**Hand-over note: visit to a packing-line builder**

They fit out flour and sugar mills and want a palletizing robot arm complete with its gripper. They would take 60 a year, each set up for one mill's site. They build the infeed table themselves, to suit our gripper.

**The work**
- 1 kg paper packs, 171 long, 90 wide and 86 mm high. A layer is eight rows of seven. Thirteen layers go on a EUR pallet (1200 x 800 x 144) that stands on the floor. No pack may overhang.
- 150 packs a minute, two shifts a day.
- Card sheets go between layers. The same gripper must fetch them.
- 80 kg of goods on the gripper, because other mills pack heavier.

**The site**
- Pallet centres are 1.85 m from the swing axis. The infeed is 900 mm high and up to 2.6 m out. Stations may lie anywhere round the robot.
- The stand gets 2.2 x 2.1 m of concrete floor, which takes M20 anchors.
- No single lift over 2 t during installation.
- 400 V three-phase, 6.5 kW mean draw; air at 6 bar.
- Flour dust settles on everything. Cleaning is dry.

**Other grippers**
The builder owns grippers with an ISO 9409-1-125-6-M10 face. The robot must put one down and take another without a fitter.

**Safety**
- If current or air fails, neither the arm nor the packs may drop.
- If the swing runs away, something mechanical must stop it.

**Money**
Our works cost should stay under 60,000 euros without the control cabinet. The builder compares us with bought-in standard arms, so this matters as much as the pack rate.

# The design

**1. Lift half a layer at a time.** At 150 packs a minute, one row of seven allows 2.8 s a cycle, which is too short to swing, lay and return. Half a layer, 28 packs, allows 11.2 s, or about 7.5 s a trip once each layer's card is fetched too (22.4 / 3). A whole layer allows 22 s but doubles the gripper to about 180 kg. With 80 kg of goods, a 55 kg wrist and a 1.7 m forearm, that is 315 x 9.81 x 1.7 = 5250 N m at the elbow. The half-layer gripper weighs about 90 kg, so the design load is 225 kg at the wrist. At 125 degrees a second and 2.95 m it also sees 14 m/s² outward.

**2. Stand a jointed arm on a column.** A gantry over a 2.6 m circle spans 5.2 m, and its posts stand where pallets come and go. An arm on a vertical slide puts 225 x 9.81 x 2.6 = 5.7 kN m on rails that lie open to flour. Rotary joints can be sealed.
- The arms are 1100 and 1700 between pivots, with the shoulder 2390 above the floor.
- At the first layer the lower arm leans about 80 degrees, or 83.7 over the far half of a pallet whose short side points at the robot. Its limit is 84, so the shoulder can't stand higher.
- The column is 660 x 12 tube. Under 20 kN m its top tilts 0.1 mrad, or 0.3 mm at full reach.

**3. Keep the heavy drives at the shoulder.** A motor and reducer at the elbow weigh 69 kg and add 740 N m to the shoulder at full lean. Instead, a 320 rocker and an 1100 push rod drive the forearm from the shoulder. With the lever square, the push rod carries 3950 / 0.32 = 12.3 kN. The controller keeps the arms 31 to 146 degrees apart, because the lever shrinks to about half at those ends.

Packs only ever travel level, so a fifth motor for tilt earns nothing. A rear rod, a crank on the elbow and a top rod keep the wrist level.

**4. Match four axes with two motor sizes.** The cost aim decides this: one 4.5 kW servo serves three axes, and one 171:1 reducer serves two.

| Axis | Needed | Given |
|---|---|---|
| Swing | about 6000 N m, with the drive's own inertia, to reach full speed in 1 s | 7800 peak |
| Shoulder | about 5400 of weight, less the springs | 4150 rated |
| Elbow | 3950 holding, forearm level | 28.6 x 171 x 0.85 = 4150 rated |
| Tool turn | 29 kg m² to full speed in 0.3 s: 450 N m | 1400 peak |

The shoulder can't hold its load alone. Two spring balancers each pull 16.7 kN at full lean on a 206 lever, 6.9 kN m together. Their lower eyes stand straight above the shoulder, so their moment vanishes when the arm is upright.

The swing reducer's own main bearing takes 34 kN m of tilt. The loaded arm at full reach puts about 10 on it, and an emergency stop up to 22 + 7.9 x 0.6 = 27.

**5. Stop a whole-turn swing.** A fixed stop would cost the swing the width of its dog. A pawl in the drum tips over instead, so the swing keeps its 360 degrees and is stopped 2 degrees past each end. The pawl crushes a 30 x 30 x 3 tube: 110 kN over 55 mm takes 6.0 kJ, and the arm holds about 5.6. A runaway at the motor's top speed brings 10.5, for which this stop is still too weak. A struck tube is replaced.

**6. Iron up to the elbow, aluminium beyond it.** The elbow has 200 N m to spare, which is 12 kg at the wrist. Forearm, crank and wrist are therefore A356 castings. Drum, turret, lower arm and rocker are ductile iron, where stiffness counts for more than mass.

**7. Grip between five blades.** Suction on folded paper leaks and draws in flour. Five upright blades, 5 thick at 97 pitch, take four rows between them.
- Air cylinders pull each blade toward the one before it: 1372 N on an inner row, 830 N on an outer. A quarter of the 80 kg of goods weighs 196 N.
- Hook teeth reach 6 under the outer rows.
- Beside laid packs the inner blades open 3 and the outer ones 11 more, so the hooks clear the packs by 5.
- Pilot-operated check valves on both ports of every clamp cylinder shut the air in if supply or current fails.
- Eight suction cups on 125 strokes fetch the card sheets. Raised, they pass 10 above the packs.

**8. Lead the lines through the joints.** Nine cables and an air hose hang in a loop inside the column and rise through a 70 bore in axis 1. The twist of half a turn each way spreads over about 1 m. Four go on through both arms and curl round the elbow shaft for slack.

**Making, at 60 a year**
- Sand castings for drum, turntable, turret, rocker, arms, crank and wrist. Patterns pay back against welding and boxing-in each one, and cores form the cable ways.
- Flame-cut plate and tube, welded, for the stand. Its mounting faces are milled after welding.
- Turned pins, shafts, caps and balancer parts.
- Sawn bar and laser-cut sheet for the gripper, with no tooling to pay for.
- Bought: servos with spring brakes, cycloidal reducers, bearings, cylinders, valves, and a 200 kg tool changer.

**Assembly and service**
1. Weld and face the stand. Bolt the pedestal to the floor frame.
2. Build turntable, turret, swing drive and drum as one unit. Bolt it on the column.
3. Hang lower arm and rocker between the cheeks. The shoulder's reducer sets the axis. The elbow's floats by 0.6 until the links line it up, and is then dowelled.
4. Grind the elbow spacers to the gauged bearings. Fit forearm, rods, wrist, balancers and gripper.
5. For service, the swing motor lifts out through the turret's deck, and the encoder cells come out behind their own door.

**Check against the brief**

Three changes called for below aren't in the model yet: an end stop that takes the swing's full blow, covers against flour, and parking stands for grippers.
- Thirteen layers: met; the top is at 1262. The first layer is within the shoulder's range, but by only 0.3 of a degree at the worst place, so pallets mustn't stand further out.
- No overhang: to be tested. Packs cover 774 x 1197, which leaves 1.5 at each end, and the infeed has to set each row's place along the blades. The part-open gripper needs 795 of the pallet's 800, so pallets must be placed well.
- 150 packs a minute, two shifts a day: to be tested, at 7.5 s a trip. First work out the swing's mean torque against its rated 3600 N m, and the life of reducers, bearings and springs at 7,700 trips a day.
- Card sheets: to be tested.
- Stations: met; the arm reaches about 2.85 m at infeed height, all the way round. The floor plate is centred on the swing axis, where its corners reach √(1.00² + 0.925²) = 1.36 m. A pallet set broadside comes in to 1.45 m, so it can stand in any direction. With the plate set back from the axis, two corners would reach 1.85 and 1.49 m, and no pallet could stand there. A pallet set lengthwise comes in to 1.25 m, so facing a corner it must stand broadside.
- 80 kg: to be tested. The elbow has 5% in hand, but on estimated masses. Weigh the first arm.
- ISO face: met, six M10 on a 125 circle round an 80 recess. Gripper change: missed until there are parking stands, one for each gripper, ours too. The changer carries 170 of its 200 kg, and each of the builder's grippers needs a tool-side half of its own.
- Floor: met, 2.00 x 1.85 m of the 2.2 x 2.1. The robot must be anchored, or an emergency stop at full reach tips it. With every axis at speed, brakes and balancers put up to 7.5 + 7.5 + 6.9 = 22 kN m into the turret. The swing pulls outward with 4.9 kN and the two arms' own turning with about 3, which at 2.4 m adds 19. The loaded robot's weight holds 28.9 x 0.86 = 25 of these 41. The other 16 put 16 / 1.72 / 3 = 3.1 kN on each of three M20 anchors, which hold over 20 in sound concrete.
- Lifts: met; stand 1.7 t, arm 1.1 t, against 2 t.
- Supply: 400 V and 6 bar met; 6.5 kW mean to be tested.
- Dust: missed until two places are covered. The pivots of arm and rods are sealed, but the stop pawl and the gripper's guide shafts lie open and need covers. Flour dust can also explode: ask the builder for the site's zone, as motors and sensors aren't specified for one.
- Failure of current or air: met for the arm at rest; the elbow's brake holds 44 x 171 = 7500 N m against 3950, and the shoulder has the same brake against 5400 at most. How far a moving arm sinks before its brakes stop it must be worked out. For the packs, to be tested.
- Runaway swing: missed by the sum. With the drive's own inertia the blow is about 6.5 kJ at 125 degrees a second, which uses all the folding that the tube has. At the motor's top speed the swing would reach 144, and the blow 8.6 kJ. A motor that still drives adds 7800 N m over 14 degrees, or 1.9 kJ. Over the tube's 55 mm these 10.5 kJ make 190 kN. That puts about 490 MPa on the pawl, whose S355 yields at 345 in this thickness, and the drum's wall leaves no room for a longer tube. Before any robot is released, the stop must be worked out for 10.5 kJ: tubes, pawl and pin, their seats in the drum, and how hard a blow the shoulder's bearings stand. Then a trial stop must be struck at 144 degrees a second.
- Cost: not costed; price the parts list against the 60,000 euros before release. Shared motors and reducers and the untooled gripper serve it.

Two more risks are mine. The push rod pulls on one cheek of the forearm's hub, which tilts its bearing seats. Work out by how much where the rod's lever is shortest, against what taper rollers allow. The heavy castings need X-rays on the first pour.

design.py (build123d, millimetres) builds the pieces and their assembly, and ends with product, the parts list, where each made piece names the folder of its shop programs. Its other words: bodies: what moves as one, the first standing still; joins: how the copies of a body hold; joints: a tree, each at 0 in the pose drawn; stops: copies that meet at the end of a range; loops: pins that close a linkage; couples: gears, screws, belts and cables; followers: pushed along until they touch; springs: their two ends; cables: drawn only; order: each copy with the way it comes from, and how far; show: about six seconds of the product at work; stands: false if it is held, hung or bolted down; mounted: what a wall, door or bench holds; beside: lies by the product; pushed: stays until it is moved on; yearly: how many are made in a year; spec: the ratings, loads, sizes and flows of such a product; drives: what moves each axis; tools: tool points with their payload; tolerances: datums, sizes and fits that matter, by piece. Part 1 of 6:

FILE: design.py
"""Four-axis pedestal palletizing robot with a five-blade clamp head for half a layer of flour packs.

The arm points to -y. Its links are drawn in side view: X forward or along the link, Y up, Z along the pivots.
"""
import contextlib
import functools
import math
from typing import NamedTuple

from build123d import *


# ---------------------------------------------------------------- axes and links
SHOULDER_FORWARD, SHOULDER_HEIGHT = 130, 2390
LOWER_ARM, FOREARM = 1100, 1700  # between pivots
LEAN, DROOP = 25, 16  # lower arm from upright, forearm below level
BASE_TURN, HEAD_TURN = -5.5, 15.5  # floor frame and head against the arm
TOP_PIN = (195, 368)  # from the elbow on the crank, and from the pivot on the wrist
REAR_PIN = (-440, 165)  # from the elbow on the crank, and from the shoulder on the turret
ROCKER, TAIL_ANGLE = 320, 176.5  # the push rod's lever, and its angle from the forearm
PUSH_ROD_Z = 96
TOOL_FORWARD = 135
BALANCER_Z, HORN_RISE, TRUNNION_X = 322, 207, 975
SWING_RANGE, SHOULDER_RANGE, ELBOW_RANGE, TOOL_RANGE = (-180, 180), (-52, 84), (-90, 30), (-210, 210)
SWING_RATIO, ARM_RATIO, TOOL_RATIO = 37.5, 171, 81
DRAFT = 1.2
STOCK = 4  # on cast faces that are machined
SLIP, PRESS = 0.03, 0.05  # off or on a shaft's diameter
PILOT_PLAY = 0.15  # on the milled bores that centre bought units
BORE_STOCK = 0.4  # on a diameter, for the boring head
FINE_THREAD = (8, 1)  # of the grease nipples, DIN 71412, and the taper plugs, DIN 906

# ---------------------------------------------------------------- floor frame and pedestal
FLOOR_X, FLOOR_Y, FLOOR_T, FLOOR_Z = (-1000, 1000), (-925, 925), 30, 55  # centred on axis 1, so that pallets can stand all round
FOOT_INSET, FOOT_D, FOOT_TOP = 65, 110, 160
ANCHOR_BESIDE = 100  # from each outer foot to the hole for a floor anchor
PLINTH, RISER_H, RISER_T, RISER_INSET, DECK_T, DECK_WINDOW = 900, 125, 20, 10, 25, 620
FOOT_PLATE_T, FOOT_BOLT = 50, (280, 390)
COLUMN_D, COLUMN_WALL, COLUMN_H, COLUMN_BORE = 660, 12, 1273, 560
FLANGE_W, FLANGE_CUT, FLANGE_T = 720, 120, 30
CORNER_BOLT_R, CORNER_BOLT_GAP, CORNER_DOWEL = 388, 56, (390, 72)
PLINTH_Z = FLOOR_Z + FLOOR_T + RISER_H + DECK_T
DRUM_Z = PLINTH_Z + FOOT_PLATE_T + COLUMN_H + FLANGE_T

# ---------------------------------------------------------------- axis 1
DRUM_R, DRUM_H, DRUM_WALL, DRUM_FOOT, DRUM_RELIEF = 347, 312, 14, 28, 6
DRUM_SEAT, DRUM_UNDER = 162, 127  # faces of the deck
BOX_X, BOX_BACK, BOX_W, BOX_TOP, BOX_ROOF, BOX_WINDOW = -535, -DRUM_R - 8, 250, 232, 12, (196, 150)
SWITCH_GUARD_X, SWITCH_GUARD_Y = (-448, -402), (-112, -62)
LID_T, GASKET_T, GASKET_GAP, LID_BOLT = 3, 3, 2.4, (222, 176)
DOOR_X, DOOR_SIZE, DOOR_WINDOW, DOOR_BOLT = -440, (160, 104), (128, 72), (144, 88)  # the encoder cells' door, in the far side of the connector box
RING_H, RING_D, RING_PILOT, RING_BOLT_R, CARRIER_PILOT, CARRIER_BOLT_R = 120, 485, 430, 228.5, 200, 150  # axis 1 reducer
TABLE_R, TABLE_TOP, TABLE_WEB, TABLE_SKIRT, TURRET_BOLT_R = 380, 48, 25, -35, 264
LIFT_R, LIFT_ANGLES, LIFT_BOSS_D = 355, (45, 135, 244, 296), 46  # threads in the table's rim for four lifting eyes M20, DIN 580
MODULE, PINION_TEETH, GEAR_TEETH, BACKLASH = 2.5, 24, 96, 0.1
GEAR_W, GEAR_Z, GEAR_BORE, PINION_W = 28, 128, 120, 37
PINION_CAP_D, PINION_CAP_T = 44, 7
SWING_MOTOR_ANGLE = 70.5
TUBE_D, TUBE_BORE, TUBE_H, LINER_BORE, LINER_L, LINER_COLLAR = 90, 78, 223, 70, 80, 3  # cable tube, and the liner in each of its mouths
HARNESS_R, HARNESS_D, HARNESS_LOOP = 25, (13, 13, 7, 8, 7, 13, 7, 7, 10, 7), 560  # ten lines round axis 1, and how far their loop hangs into the column
HARNESS_PORT_D, HARNESS_PLATE_T, POST_H, POST_AT = 72, 3, 30, (66, -32)  # where the turret grips them
PAWL_Y, PAWL_Z, PAWL_T, PAWL_W, PAWL_L, PAWL_TILT, PAWL_PIN = 267.5, 60, 35, 50, 270, 14, (20, 100)  # end stop of axis 1
PAWL_LUG, PAWL_SLOT = (20, 44), 180  # thickness and width of the pin's lugs under the deck, and the pawl's way through it
CRUSH_W, CRUSH_WALL, CRUSH_L, CRUSH_AT, CRUSH_SADDLE = 30, 3, 85, 208, 28  # the square tubes that the pawl crushes, and how far from its pin
STOP_DOG_R, STOP_DOG_W = (240, 310), (40, 64)  # wide at its foot and at its root
RING_Z = DRUM_Z + DRUM_SEAT
TABLE_Z = RING_Z + RING_H - TABLE_SKIRT
TURRET_Z = TABLE_Z + TABLE_TOP

# ---------------------------------------------------------------- turret and shoulder drives
TURRET_HALF, TURRET_FRONT, TURRET_BACK, TURRET_DECK, TURRET_WALL, TURRET_FLOOR, TURRET_SOLE = 286, -284, 292, 242, 13, 30, 8
CHEEK_IN, CHEEK_OUT, CHEEK_FACE, CHEEK_R, HORN_R, LEDGE_TOP = 146, 190, 200, 174, 44, 276
GUARD_X, GUARD_Z, GUARD_T = 245, (285, 345, 385), 14  # the pointed rib on each cheek, in front of the reducer's flange
CABLE_PORT_D, GROMMET_HOLES = 46, ((0, 8, 13), (0, -8, 7))  # place and cable
DECK_PAD_Z, DECK_PORT_D, DECK_PORT_AT = 244, 60, (18, -48)  # seat of the deck's covers, and the harness's way out
TURRET_LUG = 344  # the pads that the turret lies on for boring
COVER_Y, COVER_SIZE, COVER_Z, COVER_BOLT, COVER_T = -290, (250, 152), 121, (226, 128), 2
FEED_PAD_X, FEED_PAD_T, FEED_PAD_TOP = (103, 131), 12, 90  # two wedges inside the front wall join the cover's frame to the floor, which feeds it in the mould
RIB_T, RIB_FILLET = 10, 3  # ribs inside the turret, and the round at the root of a rib or web
CHEEK_RIB_X, CHEEK_RIB_Y, CHEEK_RIB_SPLAY = 160, (-50, 170), 15  # one carries each cheek's tail down to the back wall and the floor
SIDE_RIB_Y, SIDE_RIB_FOOT, ANCHOR_RIB_Y = -180, 240, 240  # one braces each cheek's front from the side wall, and one stands under each flange of the anchor
CASE_PILOT, CASE_D, CASE_FLANGE, CASE_BOLT_R, CASE_MOUTH = 276, 325, 25, 151, 240  # shoulder reducers
CASE_FLOAT, CASE_PIN = 0.6, (10, 40)  # the elbow reducer's play in its cheek until it is lined up, and the dowels that then hold each case
OUTPUT_Z, OUTPUT_PILOT, OUTPUT_BOLT_R, OUTPUT_FLANGE, OUTPUT_GRIP = 112, 100, 92, 30, 76
SUPPORT_BEARING, SUPPORT_Z, SUPPORT_SHOULDER = (130, 200, 33), 74, 184  # 6026-2RS between lower arm and rocker
MOTOR_PLATE_D, MOTOR_PLATE_T, MOTOR_PLATE_BOLT_R = 276, 22, 129
MOTOR_Z = CHEEK_FACE + CASE_FLANGE + MOTOR_PLATE_T
SHOULDER_Z = SHOULDER_HEIGHT - TURRET_Z

# ---------------------------------------------------------------- arm
ARM_HUB_R, ARM_HALF, ARM_BACK, ARM_WALL, ARM_RECESS_Z = 160, (106, 131), 80, 12, 50
FORK_X, FORK_R, FORK_IN, FORK_OUT, FORK_FACE, FORK_TOP = 715, 102, 155, 196, 200, 890
FORK_BUFFER, FORK_SLOPE = (825, -67), 25
FORK_WEB_HOLE_D, FORK_WEB_HOLE_AT = 70, (800, 15)  # two webs in the fork carry the beam's side walls on to the ears; the core passes through a hole in each
BACK_BUFFER_X, CABLE_SLOT_Z = 375, (-62, 18)
HUB_HALF, HUB_FACE, HUB_FRONT, HUB_WALL, HUB_SLOT, HUB_BOSS_IN, HUB_BOSS_R = 147, 150, 425, 14, 56, 96, 85
HUB_WEB_Z = 66  # an inner wall closes each cheek to a box, which holds the bearing seats and the push rod's pin square under load
HUB_WEB_WINDOW, HUB_CORE_HOLE = ((235, 435), (62, 150), 30), (-220, 130, 25)  # in those walls, for the cables and the core
HUB_IDLE_TAIL = (-420, -150), (-60, 200)  # the cheek without the push rod stays open here
HUB_SLOT_END, HUB_MOUTH = ((0, 135), 50), ((-142, 75), 14)  # span and corner radius of the bottom wall's openings, for the crank and for the cables
HUB_LANE_Z = 90  # the cables run between the inner wall and the bearing's boss
BEAM_HALF, BEAM_WALL, BEAM_FLANGE, BEAM_FLANGE_HALF, BEAM_PAD_Z, NOSE_R, NOSE_FACE = 90, 11, 25, 140, 72, 62, 104
BEAM_BOLT_Y, BEAM_BOLT_Z, BEAM_RIB_Y = (22, 90, 158), 116, (56, 124)
HATCH_X, HATCH_Y, HATCH_SIZE, HATCH_BOLT, HATCH_WINDOW = 830, -24, (210, 96), (186, 72), (158, 64)
CRANK_HUB_R, CRANK_FACE, CRANK_SHOULDER = 68, 38, 3
WRIST_HALF, WRIST_IN, WRIST_FACE, WRIST_BOTTOM, WRIST_FLOOR, WRIST_FRONT, WRIST_SOCKET_Y = 135, 110, 155, -205, -178, 262, -105
GABLE_RIDGE, GABLE_EAVE = (316, 46), (232, WRIST_HALF)  # height and half width at the two ends of the slopes under the wrist's horn
EYE_R, EYE_W, EYE_NECK, EYE_NECK_W, EYE_SHOULDER = 42, 40, 62, 52, 3
CLEVIS_IN, CLEVIS_OUT, CLEVIS_FACE, PIN_STEP, PIN_HEAD, PIN_HEAD_T = 26, 41, 42, 38, 52, 6
ROD_D, ROD_WALL, PUSH_ROD_W = 32, 3, 50
ROD_SOCKET, ROD_END = (32.1, 8), EYE_NECK - 6  # the tubes stand in their eyes with 2 to spare, so the jig sets the length
TRUNNION_D, TRUNNION_CAP_D = 76, 68
TRUNNION_PILOT, TRUNNION_SEAT, TRUNNION_BOLT_R = 32, 12, 28
SHIELD_T = 0.3  # the sealing rings of the eyes
FORK_WINDOW, NOSE_WINDOW, ENTRY_T = ((-24, 54), (-35, 125), 20), ((FOREARM - 75, FOREARM + 5), (-52, 52), 16), 8  # cable ways and their rubber plates
BASE_WINDOW, HUB_WINDOW = ((-70, 70), (44, 122), 20), ((52, 152), (-66, 66), 20)
LANE_PITCH, LANE_D = 16, (8, 10, 7, 7)  # along the arm: air, wrist motor, its encoder, the head's lead
BUFFER_D, BUFFER_H, LONG_BUFFER_H = 42, 22, 60  # the forearm meets its long buffer before the push rod meets the lower arm

# ---------------------------------------------------------------- balancers: lengths count from the upper eye
CAN_D, CAN_WALL, CAN_RIM, CAN_START, CAN_END, CAN_THREAD = 219, 8, 224, 72, 688, 210
CAN_SEAT = 207  # both ends are bored true, which cleans up a tube that is 1% large with 10% less wall
CAN_COLLAR = 216, 24  # bore and length of the hoop round the cap's thread
PISTON_D, PISTON_AT, PISTON_T, PISTON_THREAD, SPRING_SEAT = 196, 141, 15, 58, 668
SPRING_PILOTS, SPRING_STEP = (147, 107), 12  # piston and cap centre each spring on a step of its own, which leaves 2 or more between the two
PULL_ROD_D, PULL_ROD_BORE, GUIDE_D, GUIDE_BORE, GUIDE_START, GUIDE_END = 60, 48, 40, 30, 84, 640
BALANCER_NECK, PAD_D, PAD_T, PLUG_THREAD, PLUG_L = 50, 80, 12, 52, 30  # each eye is welded on a pad; the lower one's screws into the rod
SLEEVE_L, SLEEVE_AT, ROD_BUSH = 40, (350, 600), (60, 65, 40)
OUTER_SPRING, INNER_SPRING = (22, 194, 10.5, 607), (15, 140, 15, 578)  # wire, outside, active coils, free length; one right-handed, one left-handed, both shot-peened

# ---------------------------------------------------------------- axis 4 and tool flange
TOOL_CASE_PILOT, TOOL_CASE_D, TOOL_CASE_FLANGE, TOOL_CASE_H, TOOL_CASE_MOUTH, TOOL_OUTPUT = 168, 200, 18, 40, 136, -30
WRIST_PLATE_D, WRIST_PLATE_T, WRIST_PLATE_BOLT_R = 166, 18, 76
TOOL_FLANGE_D, TOOL_FLANGE_T, TOOL_RECESS, TOOL_BOLT_R = 160, 25, 80, 62.5  # ISO 9409-1-125-6-M10
TOOL_PILOT, TOOL_INNER_R, TOOL_INNER_TURN = 63, 52, 15  # between flange and reducer
CHANGER_D, CHANGER_T = 146, 25

# ---------------------------------------------------------------- head: X across, Y along, Z up from the blades' lower edge
BLADE_PITCH, BLADE_T, BLADE_H, BLADE_END, BLADE_GAP, BLADE_CUT, BLADE_SLOT = 97, 5, 215, 685, 1, (45, 55), 82
FACING_T, FACING_Z, MIDDLE_FACING_L = 1, (4, 82), 130  # rubber where the blades grip
PACK = (BLADE_PITCH - BLADE_T - 2 * FACING_T, 171, 86)
PACKS_IN_ROW, PACKS_ON_PALLET = 8, 7  # a row that fills the blades, and a row of the pallet's 56 to a layer
SHAFT_D, SHAFT_L, SHAFT_Z, SHAFT_Y = 20, 520, 232, (130, 615)
CARRIER_T, CARRIER_W, CARRIER_Z, CARRIER_BOLT, BLADE_BOLT_Z = 42, 56, (175, 258), 18, 190
LINEAR_BUSH, LINEAR_BUSH_L, LINEAR_BUSH_BACK = 32, 80, (0, 7)  # long bushes take the moment of the grip; how far they stand out inward
RAIL_X, RAIL_T, RAIL_Z, RAIL_H, RAIL_END, RAIL_ROW = 60, 20, 285, 60, 715, (260, 340, 420, 500)
TIE_T, TIE_L, TIE_BOLT, END_T, END_HALF, BOSS_X, BOSS_D, BOSS_H = 15, 150, 14, 15, 148, 180, 58, 42
HEAD_CHEEK_H, HEAD_CHEEK_HALF, CHEEK_BOLT_Y, HEAD_PLATE, HEAD_PLATE_T, HEAD_BOLT_Y = 140, (215, 150), (93, 190), (190, 330), 18, (90, 130)
CLAMP_Y, CLAMP_Z, CLAMP_STROKE, ROD_SPACER = ((300, -444), (372, -372)), 142, 25, (24, 8)  # the cylinders of the inner and the outer blades
CLAMP_RELEASE = (3, 11)  # how far each opens, against the blade before it, beside packs that are laid: the hooks clear them by 5, the head the next half layer by 5
STRAP_T, STRAP_BOLT_Y = 8, (20, 45)  # it joins a blade's halves
CUP_X, CUP_Y, CUP_STROKE, BRACKET, BRACKET_T, BRACKET_TOP, SENSOR_BOLT_Z = 232, (195, 490), 125, (60, 40), 10, 218, 145  # raised, the cups are 10 above the packs
CUP_BAR_T, CUP_BAR_W, HOLDER_D, HOLDER_H, HOLDER_PORT_Z, SENSOR_Y = 6, 30, 28, 42, 13, 585
HOLDER_PORT_X, HOLDER_PORT_D = 12, 16  # the spot face that the fitting's gasket seals on
HOOK_T, HOOK_H, HOOK_DROP, HOOK_REACH, HOOK_TEETH, HOOK_TOOTH, HOOK_Y, HOOK_BOLT_PITCH, HOOK_BOLT_Z = 1.5, 32, 2, 7, 14, 22, (102, 683), 175, 20
HOOK_SCREW, HOOK_TIP_R = 4, 3
PRESSER, PRESSER_Z, PRESSER_Y, PRESSER_BOLT = (40, 15), 105, (110, 680), 490
VALVES_Y, IO_BOX_Y, REGULATOR_AT, LAMP_Y, LAMP_ARM_T = -420, 340, (115, 100), 665, 8
RAIL_TOP = RAIL_Z + RAIL_H
HEAD_H = RAIL_TOP + HEAD_CHEEK_H + HEAD_PLATE_T
PALLET, PALLET_AT, STACK_LAYERS = (800, 1200, 144), (-587, -1763), 12  # EPAL 1
HALF_LAYER = 2 * (2 * BLADE_PITCH - BLADE_T / 2 - FACING_T + CLAMP_RELEASE[0])  # as wide as it is laid

UP, DOWN, EAST, WEST, NORTH, SOUTH = (0, 0, 1), (0, 0, -1), (1, 0, 0), (-1, 0, 0), (0, 1, 0), (0, -1, 0)
ON_BASE = (Align.CENTER, Align.CENTER, Align.MIN)
PITCH = {3: 0.5, 4: 0.7, 5: 0.8, 6: 1, 8: 1.25, 10: 1.5, 12: 1.75, 16: 2, 20: 2.5, 24: 3}
CLEARANCE = {3: 3.4, 4: 4.5, 5: 5.5, 6: 6.6, 8: 9, 10: 11, 12: 13.5, 16: 17.5, 20: 22}
DRILL_POINT = 0.6  # height of a 118 degree point over its radius
CUTTER_R = 10  # inside corners of milled lanes


# ================================================================ sketch and feature tools
class Eye(NamedTuple):
    """A circle that an outline runs round."""
    x: float
    y: float
    r: float


class Holes(NamedTuple):
    """A pattern of drilled, tapped or reamed holes. way points out of the metal; depth is the metal's if they go through."""
    kind: str
    spots: list
    way: tuple
    d: float
    depth: float
    through: bool = False
    pitch: float = 0
    sink: float = 0

    @property
    def lead(self):
        return self.pitch or PITCH[self.d]

    @property
    def drill(self):
        return round((self.d - {"tap": self.lead if self.kind == "tap" else 0, "ream": 0.2, "drill": 0}[self.kind]) * 20) / 20

    @property
    def sized_depth(self):
        return self.depth + self.through * (2.2 * self.lead if self.kind == "tap" else 1)

    @property
    def drill_depth(self):
        return self.sized_depth + {"tap": 2.5 * self.lead if self.kind == "tap" else 0, "ream": 0.6, "drill": 0}[self.kind]


class Seat(NamedTuple):
    """A milled round face or bore. over: stock above the spot; had: the hole that is there already; lead: its chamfer; spigot: the round that is left standing."""
    spots: list
    way: tuple
    d: float
    depth: float = 0
    over: float = 0
    had: float = 0
    lead: float = 0
    fit: bool = False
    spigot: float = 0


class Lane(NamedTuple):
    """A milled oblong between two levels of a plane."""
    x: tuple
    y: tuple
    top: float
    bottom: float
    plane: Plane = Plane.XY

    @property
    def way(self):
        return tuple(self.plane.z_dir * math.copysign(1, self.top - self.bottom))


def polar(r, angle):
    return Vector(r * math.cos(math.radians(angle)), r * math.sin(math.radians(angle)))


def ring(r, count, z=0, start=0, about=(0, 0)):
    return [tuple(Vector(*about, z) + polar(r, start + k * 360 / count)) for k in range(count)]


def grid(xs, ys, zs):
    return [(x, y, z) for x in xs for y in ys for z in zs]


def both(size, about=0):
    return about - size, about + size


def moved_spots(place, spots):
    return [tuple((place * Pos(spot)).position) for spot in spots]


def at(spot, way):
    return Location(Plane(spot, z_dir=way))


def clear(spots, way, thread, depth, sink=False):
    return Holes("drill", spots, way, CLEARANCE[thread], depth, True, sink=round(2.25 * thread, 1) * sink)


def tapped(spots, way, thread, depth, through=False, pitch=0):
    return Holes("tap", spots, way, thread, depth, through, pitch)


def reamed(spots, way, d, depth, through=False):
    return Holes("ream", spots, way, d, depth, through, sink=d + 2)


def grease_ports(spots, way, depth, through=True):
    return tapped(spots, way, FINE_THREAD[0], depth, through, FINE_THREAD[1])


def tooling(spots, way, depth, d=10):
    """Holes for the screws that hold a casting on the machine; those into a closed room are plugged"""
    return Holes("drill", spots, way, d, depth, True)


def contour(nodes):
    """A face from an anticlockwise list of corners (x, y, radius) and Eyes."""
    count, runs, edges = len(nodes), [], []
    centres = [Vector(n[0], n[1]) for n in nodes]
    radii = [n.r if isinstance(n, Eye) else 0 for n in nodes]
    for i in range(count):
        j = (i + 1) % count
        step = centres[j] - centres[i]
        out = math.degrees(math.atan2(step.Y, step.X) + math.asin((radii[i] - radii[j]) / step.length)) - 90
        runs.append([centres[i] + polar(radii[i], out), centres[j] + polar(radii[j], out), out])
    for i, node in enumerate(nodes):
        before, after = runs[i - 1], runs[i]
        turn = (after[2] - before[2]) % 360
        if radii[i]:
            edges.append(Edge.make_three_point_arc(before[1], centres[i] + polar(radii[i], before[2] + turn / 2), after[0]))
        elif len(node) > 2:
            turn -= 360 * (turn > 180)
            r, back = math.copysign(node[2], turn), node[2] * math.tan(math.radians(abs(turn) / 2))
            before[1], after[0] = centres[i] - polar(back, before[2] + 90), centres[i] + polar(back, after[2] + 90)
            edges.append(Edge.make_three_point_arc(before[1], before[1] - polar(r, before[2]) + polar(r, before[2] + turn / 2), after[0]))
    face = Face(Wire(edges + [Edge.make_line(a, b) for a, b, _ in runs if (a - b).length > 1e-6]))
    return face if face.normal_at().Z > 0 else -face


def oblong(xs, ys, r=0):
    return contour([(x, y, r) if r else (x, y) for x, y in ((xs[0], ys[0]), (xs[1], ys[0]), (xs[1], ys[1]), (xs[0], ys[1]))])


def disc(x, y, r):
    return Face(Wire.make_circle(r, Plane((x, y, 0))))


def inset(face, by):
    wire = face.outer_wire().offset_2d(-by)
    return Face(wire) if Face(wire).normal_at().Z > 0 else -Face(wire)


def slab(face, z0, z1, edge=0, slope=None):
    """A cast wall: the face at z0, drafted toward z1, its far edge rounded. slope: a Plane that trims it first."""
    with BuildPart() as wall:
        extrude(face, amount=abs(z1 - z0), taper=DRAFT)
        if slope:
            split(bisect_by=slope, keep=Keep.BOTTOM)
        if edge:
            fillet(max(wall.faces().filter_by(GeomType.PLANE), key=lambda f: f.normal_at().Z).edges(), edge)
    return Pos(0, 0, z0) * (wall.part if z1 > z0 else wall.part.mirror(Plane.XY))


def twin(half):
    return [half, half.mirror(Plane.XY)]


def sideways(*shapes):
    """What is drawn in side view, with its Z along X."""
    return [Plane.YZ.location * shape for shape in shapes]


def prism(face, z0, z1, edge=0, plane=Plane.XY):
    """A straight extrusion between two levels of a plane, with both ends rounded."""
    with BuildPart() as body:
        extrude(face, amount=z1 - z0, dir=UP)
        if edge:
            fillet(body.edges().group_by(Axis.Z)[0] + body.edges().group_by(Axis.Z)[-1], edge)
    return plane.location * Pos(0, 0, z0) * body.part


def block(xs, ys, zs):
    return Solid.make_box(xs[1] - xs[0], ys[1] - ys[0], zs[1] - zs[0], Plane((xs[0], ys[0], zs[0])))


def rod(d, z0, z1, x=0, y=0):
    return Solid.make_cylinder(d / 2, abs(z1 - z0), Plane((x, y, min(z0, z1))))


def chamfered(profile):
    """The points of a half section (r, z); a third number chamfers that corner."""
    points = []
    for before, corner, after in zip(profile[-1:] + profile[:-1], profile, profile[1:] + profile[:1]):
        here = Vector(*corner[:2])
        points += [here + (Vector(*n[:2]) - here).normalized() * corner[2] for n in (before, after)] if len(corner) > 2 else [here]
    return [(p.X, p.Y) for p in points]


def spun(profile):
    """A half section turned about Z."""
    return Solid.revolve(Face(Wire.make_polygon([(r, 0, z) for r, z in chamfered(profile)])), 360, Axis.Z)


def cutters(feature):
    if isinstance(feature, Lane):
        return [prism(oblong(feature.x, feature.y, CUTTER_R), *sorted((feature.top, feature.bottom)), plane=feature.plane)]
    r = feature.d / 2
    if isinstance(feature, Seat) and feature.spigot:
        core = feature.spigot / 2
        tool = spun([(core - feature.lead, 0), (core, -feature.lead), (core, -feature.depth), (r, -feature.depth), (r, 0)])
    elif isinstance(feature, Seat):
        mouth = [(r + feature.lead, 0), (r, -feature.lead)] if feature.lead else [(r, feature.over)]
        tool = spun([(0, feature.over), *mouth, (r, -feature.depth), (0, -feature.depth)])
    else:
        core, end = (feature.drill / 2 if feature.kind == "tap" else r), feature.drill_depth
        mouth = [(feature.sink / 2, 0), (r, r - feature.sink / 2)] if feature.sink else [(r, 0)]
        thread = [(r, -feature.sized_depth), (core, -feature.sized_depth)] if feature.kind == "tap" else []
        tool = spun([(0, 0), *mouth, *thread, (core, -end), (0, -end - core * DRILL_POINT)])
    return [at(spot, feature.way) * tool for spot in feature.spots]


def machine(*features):
    """Cuts the features out of the part that is being built."""
    for feature in features:
        add(cutters(feature), mode=Mode.SUBTRACT)


def gear_outline(teeth):
    """Involute teeth of 20 degrees, the first on +X."""
    pitch_r, pressure = MODULE * teeth / 2, math.radians(20)
    base, tip, root = pitch_r * math.cos(pressure), pitch_r + MODULE, pitch_r - 1.25 * MODULE
    involute = lambda a: math.tan(a) - a
    half = lambda r: math.degrees((math.pi * MODULE / 2 - BACKLASH) / (2 * pitch_r) + involute(pressure) - involute(math.acos(min(base / r, 1))))
    start, edges = max(base, root), []
    for k in range(teeth):
        mid = k * 360 / teeth
        for side in (-1, 1):
            edges.append(Edge.make_three_point_arc(*(polar(r, mid + side * half(r)) for r in (start, (start + tip) / 2, tip))))
            if start > root:
                edges.append(Edge.make_line(*(polar(r, mid + side * half(start)) for r in (root, start))))
        edges.append(Edge.make_three_point_arc(*(polar(tip, mid + side * half(tip)) for side in (-1, 0, 1))))
        edges.append(Edge.make_three_point_arc(*(polar(root, mid + a) for a in (half(start), 180 / teeth, 360 / teeth - half(start)))))
    return Face(Wire(edges))


def plate(face, t, *features):
    """A flat piece cut from plate, with its holes."""
    with BuildPart() as part:
        extrude(face, amount=t, dir=UP)
        machine(*features)
    return part.part


def turned(profile, *features):
    with BuildPart() as part:
        add(spun(profile))
        machine(*features)
    return part.part


def cast(casting, room, features):
    """A casting, less what its cores keep free, machined."""
    with BuildPart() as part:
        add(casting)
        add(room, mode=Mode.SUBTRACT)
        machine(*features)
    return part.part


def tube(d, bore, z0, z1):
    return turned([(bore / 2, z0), (d / 2, z0), (d / 2, z1), (bore / 2, z1)])


# ================================================================ catalogue sizes of bought units
class Servo(NamedTuple):
    width: float
    flange: float
    pilot: float
    bolt_r: float
    bolt: int
    stator: float  # ends of the stator, the brake and the encoder's cap
    brake: float
    length: float
    cap: float
    rotor: float
    neck: tuple  # diameter and length
    shaft: tuple
    key: tuple  # width, height, length, depth in the shaft
    end_screw: tuple  # thread, length, grip


class Compact(NamedTuple):
    """An ISO 21287 air cylinder."""
    bore: int
    width: float
    length: float
    bolt: float
    pull: int  # N at 6 bar
    push: int


class Taper(NamedTuple):
    bore: float
    d: float
    width: float
    cup: float
    abutment: float  # the most that may bear on the cone's small end, clear of the cage


class Pivot(NamedTuple):
    """A flanged shaft through a fork, which carries a link on two taper roller bearings."""
    bearing: Taper
    cup_z: float
    face: float
    step: float
    flange: float
    bolt_r: float
    seal_t: float

    @property
    def cone_z(self):
        return self.cup_z + self.bearing.width


ARM_SERVO = Servo(180, 18, 114.3, 100, 12, 165, 220, 292, 124, 104, (40, 43), (35, 79), (10, 8, 28, 5), (8, 25, 9))
WRIST_SERVO = Servo(130, 12, 110, 72.5, 8, 105, 150, 185, 104, 72, (25, 22), (22, 50), (6, 6, 20, 3.5), (6, 20, 9))
CLAMPS = Compact(40, 54.5, 70, 38, 686, 754), Compact(32, 47, 69, 32.5, 415, 483)
EYE_BEARING, WRIST_BEARING, ELBOW_BEARING = Taper(30, 55, 17, 13, 35), Taper(40, 68, 19, 14.5, 46), Taper(60, 95, 23, 17.5, 67)  # 32006, 32008, 32012
ELBOW_PIVOT = Pivot(ELBOW_BEARING, 110, FORK_FACE, 75, 124, 50, 10)
WRIST_PIVOT = Pivot(WRIST_BEARING, 73, WRIST_FACE, 50, 104, 39, 8)
PIVOT_FLANGE_T = 10
SWING_MOTOR = polar(MODULE * (PINION_TEETH + GEAR_TEETH) / 2, SWING_MOTOR_ANGLE)
TAIL = polar(ROCKER, TAIL_ANGLE)


def servo_bolts(servo, z=0, about=(0, 0)):
    return ring(servo.bolt_r, 4, z, 45, about)


def bored(spot, way, d, wall):
    """An H7 hole through a wall, too large for a reamer."""
    return Seat([spot], way, d, wall + 1, lead=1, fit=True)


def pivot_fork(pivot, inside):
    """Faces, bores and flange threads of the fork that holds a pivot shaft."""
    return [*(Seat([(0, 0, side * pivot.face)], (0, 0, side), pivot.flange + 30, over=STOCK + 1) for side in (1, -1)),
            *(bored((0, 0, side * pivot.face), (0, 0, side), pivot.step, pivot.face - inside) for side in (1, -1)),
            tapped(ring(pivot.bolt_r, 6, -pivot.face), DOWN, 8, 18)]


def bearing_seats(bearing, face, cup_z, x=0, had=0):
    """The two seats of a pair of taper roller bearings, set back to back."""
    return [Seat([(x, 0, side * face)], (0, 0, side), bearing.d - PRESS, face - cup_z, had=had, lead=1, fit=True) for side in (1, -1)]


def trunnion_cuts(frame):
    """Face, pilot bore and threads under a trunnion."""
    face, way = [tuple(frame.origin)], tuple(round(v) for v in frame.z_dir)
    return [Seat(face, way, TRUNNION_D + 24, over=STOCK + 1), Seat(face, way, TRUNNION_PILOT, TRUNNION_SEAT + 1, lead=1, fit=True),
            tapped(moved_spots(frame.location, ring(TRUNNION_BOLT_R, 6)), way, 10, 25)]


def shifted(features, x):
    return [f._replace(spots=moved_spots(Pos(x, 0, 0), f.spots)) for f in features]


def clevis(spot, way, over=STOCK + 1, d=76):
    """The seat of a link pin's head and the bore through both ears."""
    face = [tuple(Vector(spot) + Vector(way) * CLEVIS_FACE)]
    return [Seat(face, way, d, over=over), reamed(face, way, PIN_STEP, 2 * CLEVIS_FACE, True)]


# ================================================================ floor frame and pedestal
FEET = grid(*((low + FOOT_INSET, (low + high) / 2, high - FOOT_INSET) for low, high in (FLOOR_X, FLOOR_Y)), [FLOOR_T])  # the middle one stands under the riser
ANCHOR_HOLES = clear([(x - math.copysign(ANCHOR_BESIDE, x), y, z) for x, y, z in FEET[:4] + FEET[5:]], UP, 20, FLOOR_T)
FEET_THREADS = tapped(FEET, UP, 24, FLOOR_T, True)
RISER_L = PLINTH - 2 * RISER_INSET - RISER_T


def foot_bolts(z):
    return grid(both(FOOT_BOLT[0]), both(FOOT_BOLT[1]), [z]) + grid(both(FOOT_BOLT[1]), both(FOOT_BOLT[0]), [z])


def corner_bolts(z):
    return [s for k in range(4) for s in moved_spots(Rot(0, 0, 45 + 90 * k), grid([CORNER_BOLT_R], both(CORNER_BOLT_GAP / 2), [z]))]


def corner_dowels(z):
    return [s for turn in (45, 225) for s in moved_spots(Rot(0, 0, turn), [(*CORNER_DOWEL, z)])]


def cut_square():
    a, b = FLANGE_W / 2, FLANGE_W / 2 - FLANGE_CUT
    return contour([(x, y, 20) for x, y in ((a, -b), (a, b), (b, a), (-b, a), (-a, b), (-a, -b), (-b, -a), (b, -a))])


def sunk_tooling(spots, way, t):
    """Holes for the screws that hold a plate on the machine while it is faced"""
    return [Holes("drill", spots, way, CLEARANCE[6], t, True), Holes("drill", spots, way, 14, 6)]


# The riser's deck, the foot plate's underside and the column's flange are cut from thicker plate, and faced flat within 0.1 after welding.
DECK_TOOLING = sunk_tooling(ring(DECK_WINDOW / 2 + 40, 4, DECK_T), UP, DECK_T)
FOOT_PLATE_TOOLING, FLANGE_TOOLING = (sunk_tooling(ring(COLUMN_BORE / 2 + 20, 4, z, 45), way, t) for z, way, t in ((0, DOWN, FOOT_PLATE_T), (FLANGE_T, UP, FLANGE_T)))
DECK_THREADS = tapped(foot_bolts(DECK_T), UP, 20, DECK_T, True)
FOOT_PLATE_HOLES = clear(foot_bolts(FOOT_PLATE_T), UP, 20, FOOT_PLATE_T)
COLUMN_FLANGE_HOLES = [clear(corner_bolts(FLANGE_T), UP, 20, FLANGE_T), reamed(corner_dowels(FLANGE_T), UP, 16, 21)]


def floor_plate_face():
    return oblong(FLOOR_X, FLOOR_Y, 10)


def riser_deck_face():
    return oblong(both(PLINTH / 2), both(PLINTH / 2), 6) - oblong(both(DECK_WINDOW / 2), both(DECK_WINDOW / 2), 60)


def foot_plate_face():
    return oblong(both(PLINTH / 2), both(PLINTH / 2), 6) - disc(0, 0, COLUMN_BORE / 2)


def column_flange_face():
    return cut_square() - disc(0, 0, COLUMN_BORE / 2)


def make_floor_plate():
    return plate(floor_plate_face(), FLOOR_T, FEET_THREADS, ANCHOR_HOLES)


def make_riser_wall():
    with BuildPart() as wall:
        Box(RISER_L, RISER_T, RISER_H, align=ON_BASE)
    return wall.part


def make_riser_deck():
    return plate(riser_deck_face(), DECK_T, DECK_THREADS, *DECK_TOOLING)


def make_foot_plate():
    return plate(foot_plate_face(), FOOT_PLATE_T, FOOT_PLATE_HOLES, *FOOT_PLATE_TOOLING)


def make_column():
    return tube(COLUMN_D, COLUMN_D - 2 * COLUMN_WALL, 0, COLUMN_H)


def make_column_flange():
    return plate(column_flange_face(), FLANGE_T, *COLUMN_FLANGE_HOLES, *FLANGE_TOOLING)


# ================================================================ base drum
BOX_MID = (DRUM_FOOT + BOX_TOP) / 2
LID_PLANE = Plane((BOX_X, 0, BOX_MID), x_dir=SOUTH, z_dir=WEST)
LID_BOLTS = grid((-LID_BOLT[0] / 2, 0, LID_BOLT[0] / 2), both(LID_BOLT[1] / 2), [0])
LID_THREADS = tapped(moved_spots(LID_PLANE.location, LID_BOLTS), WEST, 6, 19, True)
DOOR_PLANE = Plane(Pos(DOOR_X, BOX_W / 2, DRUM_FOOT) * Rot(DRAFT, 0, 0) * Plane((0, 0, BOX_MID - DRUM_FOOT), x_dir=WEST, z_dir=NORTH).location)
DOOR_BOLTS = grid(both(DOOR_BOLT[0] / 2), both(DOOR_BOLT[1] / 2), [0])
DOOR_THREADS = tapped(moved_spots(DOOR_PLANE.location, DOOR_BOLTS), tuple(DOOR_PLANE.z_dir), 6, 13, True)
SWITCH_AT, GREASE_PAD_X, GREASE_RIB_Y = (-378, -88, BOX_TOP), DRUM_R + 14, 38
SWITCH_THREADS = tapped(grid([SWITCH_AT[0]], both(14, SWITCH_AT[1]), [BOX_TOP]), UP, 6, 12, True)
SWITCH_LEAD = tapped([(SWITCH_AT[0], -20, BOX_TOP)], UP, 12, 12, True, 1.5)
DRUM_GREASE = grease_ports(grid([GREASE_PAD_X - 3], both(18), [175]), EAST, 28)
EARTH_THREAD = tapped([(BOX_BACK, 0, 170)], WEST, 6, 13)  # in the back of the connector box
DRUM_CARRIER_HOLES = clear(ring(CARRIER_BOLT_R, 12, DRUM_UNDER), DOWN, 16, DRUM_SEAT - DRUM_UNDER)
DRUM_VENTS = tooling(ring(270, 4, DRUM_SEAT, 45), UP, 28)
DRUM_DECK, DRUM_CEILING = DRUM_SEAT - 6, DRUM_SEAT - 26
PAWL_GAP = both(PAWL_T / 2 + 1, PAWL_Y)
PAWL_PIN_END = PAWL_GAP[0] - PAWL_LUG[0]
PAWL_PIN_HOLE = reamed([(0, DRUM_R, PAWL_Z)], NORTH, PAWL_PIN[0], DRUM_R - PAWL_PIN_END, True)
CRUSH_SEATS = [Pos(0, PAWL_Y, PAWL_Z) * Rot(0, 0, turn) * Rot(0, PAWL_TILT, 0) * Pos(PAWL_W / 2 + CRUSH_L, 0, CRUSH_AT - CRUSH_W / 2) for turn in (0, 180)]  # where saddle and abutment meet
CRUSH_BOLT = (-CRUSH_SADDLE / 2, 0, 0)
CRUSH_THREADS = [tapped(moved_spots(seat, [CRUSH_BOLT]), tuple(Plane(seat).z_dir), 6, 12) for seat in CRUSH_SEATS]
DRUM_CUTS = [DRUM_VENTS,
             Seat(ring(405, 4, 0, 45), DOWN, 270, over=STOCK + 1),  # corner pads
             Seat([(0, 0, DRUM_UNDER)], DOWN, 344, over=STOCK + 1, had=CARRIER_PILOT - 10),
             Seat([(0, 0, DRUM_SEAT)], UP, 420, over=STOCK + 1, had=CARRIER_PILOT - 10),
             Seat([(0, 0, DRUM_SEAT)], UP, CARRIER_PILOT + PILOT_PLAY, DRUM_SEAT - DRUM_UNDER + 1, had=CARRIER_PILOT - 10, lead=1, fit=True),
             DRUM_CARRIER_HOLES, clear(corner_bolts(0), DOWN, 20, DRUM_FOOT), reamed(corner_dowels(0), DOWN, 16, DRUM_FOOT, True), LID_THREADS, SWITCH_THREADS, SWITCH_LEAD, DRUM_GREASE,
             EARTH_THREAD, DOOR_THREADS, *CRUSH_THREADS, PAWL_PIN_HOLE]


def door_window():
    return oblong(both(DOOR_WINDOW[0] / 2), both(DOOR_WINDOW[1] / 2), 10)


def crush_abutment():
    """A saddle for a crush tube, and the shoulder behind it, which runs into the drum's wall"""
    (front, low), corner, top = ((x, z) for x, _, z in moved_spots(CRUSH_SEATS[0], [(-CRUSH_SADDLE, 0, 0), (0, 0, 0), (0, 0, CRUSH_W + 3)]))
    side = contour([(front - 6, DRUM_DECK), (DRUM_R, DRUM_DECK), (DRUM_R, top[1]), (*top, 2), corner, (front, low, 2)])
    plan = slab(oblong((0, DRUM_R), (PAWL_Y - CRUSH_W, DRUM_R)) & disc(0, 0, DRUM_R - DRUM_WALL), DRUM_DECK, DRUM_H)
    return prism(side, -DRUM_R, 0, plane=Plane.XZ) & plan


@functools.cache
def base_drum_casting():
    with BuildPart() as drum:
        add(slab(cut_square(), DRUM_FOOT, DRUM_RELIEF))
        with PolarLocations(0, 4, 45):
            add(slab(contour([(342, -120, 12), (421, -80, 12), (421, 80, 12), (342, 120, 12)]), DRUM_RELIEF, -STOCK))
        add(slab(disc(0, 0, DRUM_R), DRUM_FOOT, DRUM_H))
        add(slab(oblong((BOX_X - 20, -DRUM_R + 40), both(BOX_W / 2), 12), DRUM_FOOT, BOX_TOP, 8))  # connector box
        add(slab(oblong(SWITCH_GUARD_X, SWITCH_GUARD_Y, 8), BOX_TOP, DRUM_H, 5))  # guard post of the zone switch
        add(slab(oblong((DRUM_R - 20, GREASE_PAD_X - 1.5), both(40), 9), DRUM_FOOT, DRUM_H - 8, 5))
        add([slab(oblong((DRUM_R - 10, GREASE_PAD_X + 6), both(9, y), 5), DRUM_FOOT, DRUM_H - 20) for y in both(GREASE_RIB_Y)])  # ribs that guard the grease ports
        add(slab(disc(0, 0, DRUM_R - DRUM_WALL - 5), DRUM_H, DRUM_DECK, 8), mode=Mode.SUBTRACT)
        add(slab(disc(0, 0, 200), DRUM_DECK, DRUM_SEAT + STOCK))
        add([crush_abutment(), crush_abutment().mirror(Plane.YZ)])
    return drum.part


@functools.cache
def base_drum_room():
    inner, ceiling = DRUM_R - DRUM_WALL - 2, DRUM_CEILING
    with BuildPart() as room:
        add(prism(disc(0, 0, inner), -20, ceiling, 8))
        add(rod(370, DRUM_UNDER - STOCK, ceiling), mode=Mode.SUBTRACT)
        with PolarLocations(0, 8, 22.5):
            add(prism(contour([(180, DRUM_UNDER), (inner + 5, 60), (inner + 5, ceiling + 5), (180, ceiling + 5)]), -6, 6, plane=Plane.XZ), mode=Mode.SUBTRACT)  # ribs
        lug = contour([Eye(0, PAWL_Z, PAWL_LUG[1] / 2), *((side * (PAWL_LUG[1] / 2 + 8), ceiling + 5) for side in (1, -1))])
        add(prism(lug, -DRUM_R, -PAWL_PIN_END, plane=Plane.XZ), mode=Mode.SUBTRACT)  # lugs of the stop pawl
        add(prism(oblong(both(PAWL_SLOT / 2), PAWL_GAP, 6), 0, DRUM_DECK + 5))
        add(rod(CARRIER_PILOT - 10, 0, DRUM_SEAT + 30))
        add(prism(oblong((BOX_X + 14, BOX_BACK), both(BOX_W / 2 - 13), 10), DRUM_FOOT + 11, BOX_TOP - BOX_ROOF, 6))
        add(prism(oblong(*BASE_WINDOW), -DRUM_R - 30, -inner + 30, plane=Plane.YZ))  # cable way
        add(prism(oblong(both(BOX_WINDOW[0] / 2), both(BOX_WINDOW[1] / 2), 14), -30, 1, plane=LID_PLANE))
        add(prism(oblong(both(BOX_W / 2 + 5), both(BOX_MID - DRUM_FOOT + 5)), 0, 30, plane=LID_PLANE))
        add(prism(door_window(), -30, 1, plane=DOOR_PLANE))
    return room.part


def make_base_drum():
    return cast(base_drum_casting(), base_drum_room(), DRUM_CUTS)


PAWL_HOLE = Holes("drill", [(0, 0, PAWL_T)], UP, PAWL_PIN[0] + 0.5, PAWL_T, True)
CRUSH_HOLES = [Holes("drill", [(CRUSH_BOLT[0], 0, CRUSH_W)], UP, 12, CRUSH_WALL, True), clear([CRUSH_BOLT], DOWN, 6, CRUSH_WALL)]  # the first fold starts at these


def stop_pawl_face():
    """The table's dog tips it over on to one of two crush tubes, so axis 1 has its whole turn and meets the stop 2 degrees past each end"""
    return contour([Eye(0, 0, PAWL_W / 2), (PAWL_W / 2, PAWL_L, 4), (-PAWL_W / 2, PAWL_L, 4)])


def make_stop_pawl():
    return plate(stop_pawl_face(), PAWL_T, PAWL_HOLE)


# A tube folds at 110 kN over 55, which takes 6 kJ; the arm holds 5.6 kJ at 125 degrees a second, at full reach with 80 kg. The pawl then leans 29 degrees,
# bears 280 MPa and still stands 28 up the dog. A tube that has been struck is replaced, and the harness has twisted 16 degrees past its range.
# A runaway at the motor's top speed, with the motor still driving, brings 10.5 kJ: the stop is still too weak for that, and must be worked out anew before release.
def make_crush_tube():
    section = oblong(both(CRUSH_W / 2), (0, CRUSH_W), 2 * CRUSH_WALL)
    with BuildPart() as crush_tube:
        extrude(Plane.YZ * (section - inset(section, CRUSH_WALL)), amount=CRUSH_L, dir=WEST)
        machine(*CRUSH_HOLES)
    return crush_tube.part


BOARD, BOARD_T, BOARD_BOLT, STANDOFF_H = (120, 64), 1.6, (110, 54), 8  # encoder battery board; it comes out with its door
CELL_HOLDER, BOARD_PLUG = (22, 12), (-46, 14.5)  # the holder's two fixing holes; the encoders' plug
BOARD_BOLTS = grid(both(BOARD_BOLT[0] / 2), both(BOARD_BOLT[1] / 2), [0])
# Place and hole of each inlet: all differ in size, so no lead fits another's
INLETS = {"Power socket": ((-54, 37), 63.5), "Signal socket": ((17, 37), 40.5), "User socket": ((68, 37), 25.5), "Air inlet": ((80, -35), 20.5)}
LID_EARTH = (-80, -45)  # the lid's earth stud

def connector_lid_blank():
    return oblong(both(BOX_W / 2 - 5), both(BOX_MID - DRUM_FOOT - 4), 8) - [disc(x, y, CLEARANCE[6] / 2) for x, y, _ in LID_BOLTS]


def connector_lid_face():
    return connector_lid_blank() - [disc(*place, hole / 2) for place, hole in INLETS.values()] - disc(*LID_EARTH, CLEARANCE[6] / 2)


def lid_gasket_face():
    return connector_lid_blank() - oblong(both(BOX_WINDOW[0] / 2), both(BOX_WINDOW[1] / 2), 14)


def make_connector_lid():
    return plate(connector_lid_face(), LID_T)


def make_lid_gasket():
    return plate(lid_gasket_face(), GASKET_T)


def battery_door_blank():
    return oblong(both(DOOR_SIZE[0] / 2), both(DOOR_SIZE[1] / 2), 8) - [disc(x, y, CLEARANCE[6] / 2) for x, y, _ in DOOR_BOLTS]


def battery_door_face():
    return battery_door_blank() - [disc(x, y, CLEARANCE[3] / 2) for x, y, _ in BOARD_BOLTS]


def door_gasket_face():
    return battery_door_blank() - door_window()


def make_battery_door():
    return plate(battery_door_face(), LID_T)


def make_door_gasket():
    return plate(door_gasket_face(), GASKET_T)


def make_battery_board():
    holes = [disc(x, y, 1.6) for x, y, _ in BOARD_BOLTS] + [disc(CELL_HOLDER[0], y, 3.45 / 2) for y in both(CELL_HOLDER[1])]
    return plate(oblong(both(BOARD[0] / 2), both(BOARD[1] / 2)) - holes, BOARD_T)


# ================================================================ axis 1 gearing and turret table
TUBE_FLANGE_Z, TUBE_BOLT_R, GEAR_BOLT_R = -8, 57, 73
CABLE_TUBE = [(TUBE_BORE / 2, -10, 2), (66, -10, 1), (66, 0, 0.5), (TUBE_D / 2, 0), (TUBE_D / 2, TUBE_H, 2), (TUBE_BORE / 2, TUBE_H, 2)]
TUBE_LINER = [(LINER_BORE / 2, -LINER_L, 2), (TUBE_BORE / 2 + PRESS, -LINER_L, 0.5), (TUBE_BORE / 2 + PRESS, 0), (TUBE_D / 2 - 1, 0), (TUBE_D / 2 - 1, LINER_COLLAR, 0.5),
              (LINER_BORE / 2, LINER_COLLAR, 2.5)]
HARNESS = [(*spot[:2], d) for spot, d in zip(ring(HARNESS_R, len(HARNESS_D)), HARNESS_D)]
BASE_LANES = [(2 * y, sum(BASE_WINDOW[1]) / 2 - x) for x, y, _ in HARNESS]
POSTS = grid(both(POST_AT[0]), [POST_AT[1]], [TABLE_TOP])
TUBE_HOLES = clear(ring(TUBE_BOLT_R, 4, -10, 45), DOWN, 6, 10)
GEAR_BLANK = [(GEAR_BORE / 2, 0, 1), (MODULE * (GEAR_TEETH + 2) / 2, 0, 0.5), (MODULE * (GEAR_TEETH + 2) / 2, GEAR_W, 0.5), (GEAR_BORE / 2, GEAR_W, 1)]
GEAR_HOLES = clear(ring(GEAR_BOLT_R, 6, GEAR_W), UP, 8, GEAR_W)
PINION_BORE = ARM_SERVO.shaft[0]  # H7: it slides on over the key, and the end screw draws it to the shaft's shoulder
PINION_BLANK = [(PINION_BORE / 2, 0, 0.5), (MODULE * (PINION_TEETH + 2) / 2, 0, 0.5), (MODULE * (PINION_TEETH + 2) / 2, PINION_W, 0.5), (PINION_BORE / 2, PINION_W, 0.5)]
PINION_Z = -ARM_SERVO.neck[1] - PINION_W
PINION_CAP = [(CLEARANCE[8] / 2, 0), (PINION_CAP_D / 2, 0, 0.5), (PINION_CAP_D / 2, PINION_CAP_T, 1), (CLEARANCE[8] / 2, PINION_CAP_T, CLEARANCE[8] / 2)]
KEYWAY_TO = ARM_SERVO.shaft[0] / 2 + 3.3  # DIN 6885, key 10 x 8


def make_cable_tube():
    return turned(CABLE_TUBE, TUBE_HOLES)


def make_tube_liner():
    return turned(TUBE_LINER)


def harness_plate_face():
    x, y = POST_AT[0] + 12, POST_AT[1] - 16
    outline = contour([(-x, y, 8), (x, y, 8), (x, y + 30, 8), Eye(0, 0, HARNESS_PORT_D / 2 + 11), (-x, y + 30, 8)])
    return outline - disc(0, 0, HARNESS_PORT_D / 2) - [disc(x, y, CLEARANCE[6] / 2) for x, y, _ in POSTS]


def make_harness_plate():
    return plate(harness_plate_face(), HARNESS_PLATE_T)


def make_centre_gear():
    with BuildPart() as gear:
        add(spun(GEAR_BLANK))
        extrude(gear_outline(GEAR_TEETH), amount=GEAR_W, dir=UP, mode=Mode.INTERSECT)
        machine(GEAR_HOLES)
    return gear.part


def make_swing_pinion():
    with BuildPart() as pinion:
        add(spun(PINION_BLANK))
        extrude(gear_outline(PINION_TEETH), amount=PINION_W, dir=UP, mode=Mode.INTERSECT)
        add(block((0, KEYWAY_TO), both(ARM_SERVO.key[0] / 2), (0, PINION_W)), mode=Mode.SUBTRACT)
    return pinion.part


def make_pinion_cap():
    return turned(PINION_CAP)


def turret_bolts(z):
    """One is left out behind the motor, so the turret fits one way only."""
    return [s for k, s in enumerate(ring(TURRET_BOLT_R, 12, z, 15)) if k != 2]


def turret_dowels(z):
    return ring(TURRET_BOLT_R, 2, z)


TUBE_SEAL = (TUBE_D, 110, 12)
TABLE_VENTS = tooling(ring(325, 2, TABLE_TOP, 60), UP, 26)
TABLE_RING_THREADS = tapped(ring(RING_BOLT_R, 16, TABLE_SKIRT), DOWN, 12, 25)
TABLE_MOTOR_THREADS = tapped(servo_bolts(ARM_SERVO, TABLE_TOP, tuple(SWING_MOTOR)[:2]), UP, 12, TABLE_TOP - TABLE_WEB, True)
HEADS_SUNK = 8  # so that the turret's screws pass over the stop pawl
TABLE_HOLES = clear(turret_bolts(TABLE_WEB + HEADS_SUNK), DOWN, 16, TABLE_TOP - TABLE_WEB - HEADS_SUNK)
TABLE_GREASE = grease_ports(grid(both(40), [-165], [TABLE_TOP]), UP, TABLE_TOP - TABLE_WEB)  # fill and vent of the gears' room, behind the front cover
POST_THREADS = tapped(POSTS, UP, 6, 12)
# The arm is craned under a spreader frame, without its head, the lower arm upright and the forearm folded down. Plugs then take the eyes' place.
LIFT_THREADS = tapped([tuple(polar(LIFT_R, angle) + Vector(0, 0, TABLE_TOP)) for angle in LIFT_ANGLES], UP, 20, TABLE_TOP, True)
TABLE_CUTS = [TABLE_VENTS,
              Seat([(0, 0, TABLE_TOP)], UP, 590, over=STOCK + 1),
              Seat(LIFT_THREADS.spots, UP, LIFT_BOSS_D + 6, over=STOCK + 1),
              Seat([(0, 0, TABLE_TOP)], UP, TUBE_SEAL[1], TUBE_SEAL[2], lead=1, fit=True),
              Seat([(0, 0, TABLE_TOP - TUBE_SEAL[2])], UP, TUBE_D + 6, 12),
              Seat([(SWING_MOTOR.X, SWING_MOTOR.Y, TABLE_TOP)], UP, ARM_SERVO.pilot + PILOT_PLAY, 5, lead=0.5, fit=True),
              Seat([(SWING_MOTOR.X, SWING_MOTOR.Y, TABLE_TOP - 5)], UP, 76, 19),
              Seat([(0, 0, TABLE_SKIRT)], DOWN, 500, over=STOCK + 1, had=394),
              Seat([(0, 0, TABLE_SKIRT)], DOWN, RING_PILOT + PILOT_PLAY, 9, had=394, lead=1, fit=True),
              Seat(TABLE_HOLES.spots, DOWN, 27, over=HEADS_SUNK + 1),
              TABLE_HOLES, TABLE_RING_THREADS, TABLE_MOTOR_THREADS, TABLE_GREASE, POST_THREADS, LIFT_THREADS, reamed(turret_dowels(TABLE_TOP), UP, 16, TABLE_TOP - TABLE_WEB, True)]


@functools.cache
def turret_table_casting():
    low, high = TABLE_SKIRT - STOCK, TABLE_TOP + STOCK
    with BuildPart() as table:
        section = contour([(0, TABLE_WEB), (199, TABLE_WEB, 4), (202, low), (243, low), (246, TABLE_WEB, 3), (348, TABLE_WEB, 5), (350, 0, 3), (TABLE_R - 1, 0, 14), (TABLE_R, TABLE_WEB),
                           (TABLE_R - 1, 43, 14), (289, 43, 4), (288, high), (0, high)])
        revolve(Plane.XZ * section, Axis.Z)
        with Locations(Rot(0, 0, -81)):
            add(slab(oblong((TABLE_R - 24, TABLE_R + 10), both(16), 8), TABLE_WEB, -14, 5))  # dog of the zone switch
        foot, root = (w / 2 for w in STOP_DOG_W)
        dog = prism(contour([(-foot, low, 3), (foot, low, 3), (root, TABLE_WEB), (-root, TABLE_WEB)]), 0, TABLE_R, plane=Plane.XZ)
        add(dog & slab(oblong(both(root + 5), (-STOP_DOG_R[1], -STOP_DOG_R[0])), TABLE_WEB, low))  # dog of the end stop
        add([slab(disc(x, y, LIFT_BOSS_D / 2), TABLE_WEB, z) for x, y, _ in LIFT_THREADS.spots for z in (0, high)])
    return table.part


def make_turret_table():
    return cast(turret_table_casting(), [], TABLE_CUTS)


# ================================================================ turret
TURRET_SHOULDER, TURRET_HORN = (-SHOULDER_FORWARD, SHOULDER_Z), (-SHOULDER_FORWARD, SHOULDER_Z + HORN_RISE)
ANCHOR = (-SHOULDER_FORWARD - REAR_PIN[0], SHOULDER_Z + REAR_PIN[1])
COVER_PLANE = Plane((0, COVER_Y, COVER_Z), x_dir=EAST, z_dir=SOUTH)
COVER_BOLTS = grid(both(COVER_BOLT[0] / 2), both(COVER_BOLT[1] / 2), [0])
COVER_THREADS = tapped(moved_spots(COVER_PLANE.location, COVER_BOLTS), SOUTH, 6, 19, True)
LEDGE_BUFFER_THREAD = tapped([(88, -278, LEDGE_TOP)], UP, 10, 14)
CROWN = math.tan(math.radians(DRAFT))  # the turret is parted in its middle, so what lies across it falls toward the sides
LUG_Y, LUG_TOP = ((-48, 8), (122, 172)), 80
TURRET_GATE = (TURRET_LUG, sum(LUG_Y[0]) / 2, (TURRET_SOLE + LUG_TOP) / 2)
PORT_X, PORT_TOP = 238, TURRET_DECK - 8
CABLE_PORTS = [Pos(side * PORT_X, TURRET_SHOULDER[0], PORT_TOP) * Rot(0, side * DRAFT, 0) for side in (-1, 1)]
BACK_VENTS = tooling(grid(both(80), [TURRET_BACK], (90, 160)), NORTH, 20)
TURRET_VENTS = [tooling(grid(both(TURRET_LUG - 28), [sum(ys) / 2 for ys in LUG_Y], [LUG_TOP + 1]), UP, LUG_TOP + 1 - TURRET_SOLE), BACK_VENTS]
TURRET_THREADS = tapped(turret_bolts(0), DOWN, 16, TURRET_FLOOR, True)
MOTOR_WAY = both(ARM_SERVO.width / 2 + 3, SWING_MOTOR.X), both(ARM_SERVO.width / 2 + 3, SWING_MOTOR.Y)  # the swing motor lifts out through the deck
DECK_BOLTS, MOTOR_COVER_BOLTS = [(-54, -94), (88, -94), (-54, 120), (130, 38)], [(-54, 165), (-54, 228), (70, 244), (130, 244)]
DECK_COVER_THREADS, MOTOR_COVER_THREADS = (tapped([(*s, DECK_PAD_Z) for s in bolts], UP, 6, 19, True) for bolts in (DECK_BOLTS, MOTOR_COVER_BOLTS))
REAR_STOP = Pos(*TURRET_SHOULDER) * Rot(0, 0, 90 + SHOULDER_RANGE[0]) * Pos(BACK_BUFFER_X, -ARM_BACK - LONG_BUFFER_H - 1)  # the pad that the lower arm's back buffer meets
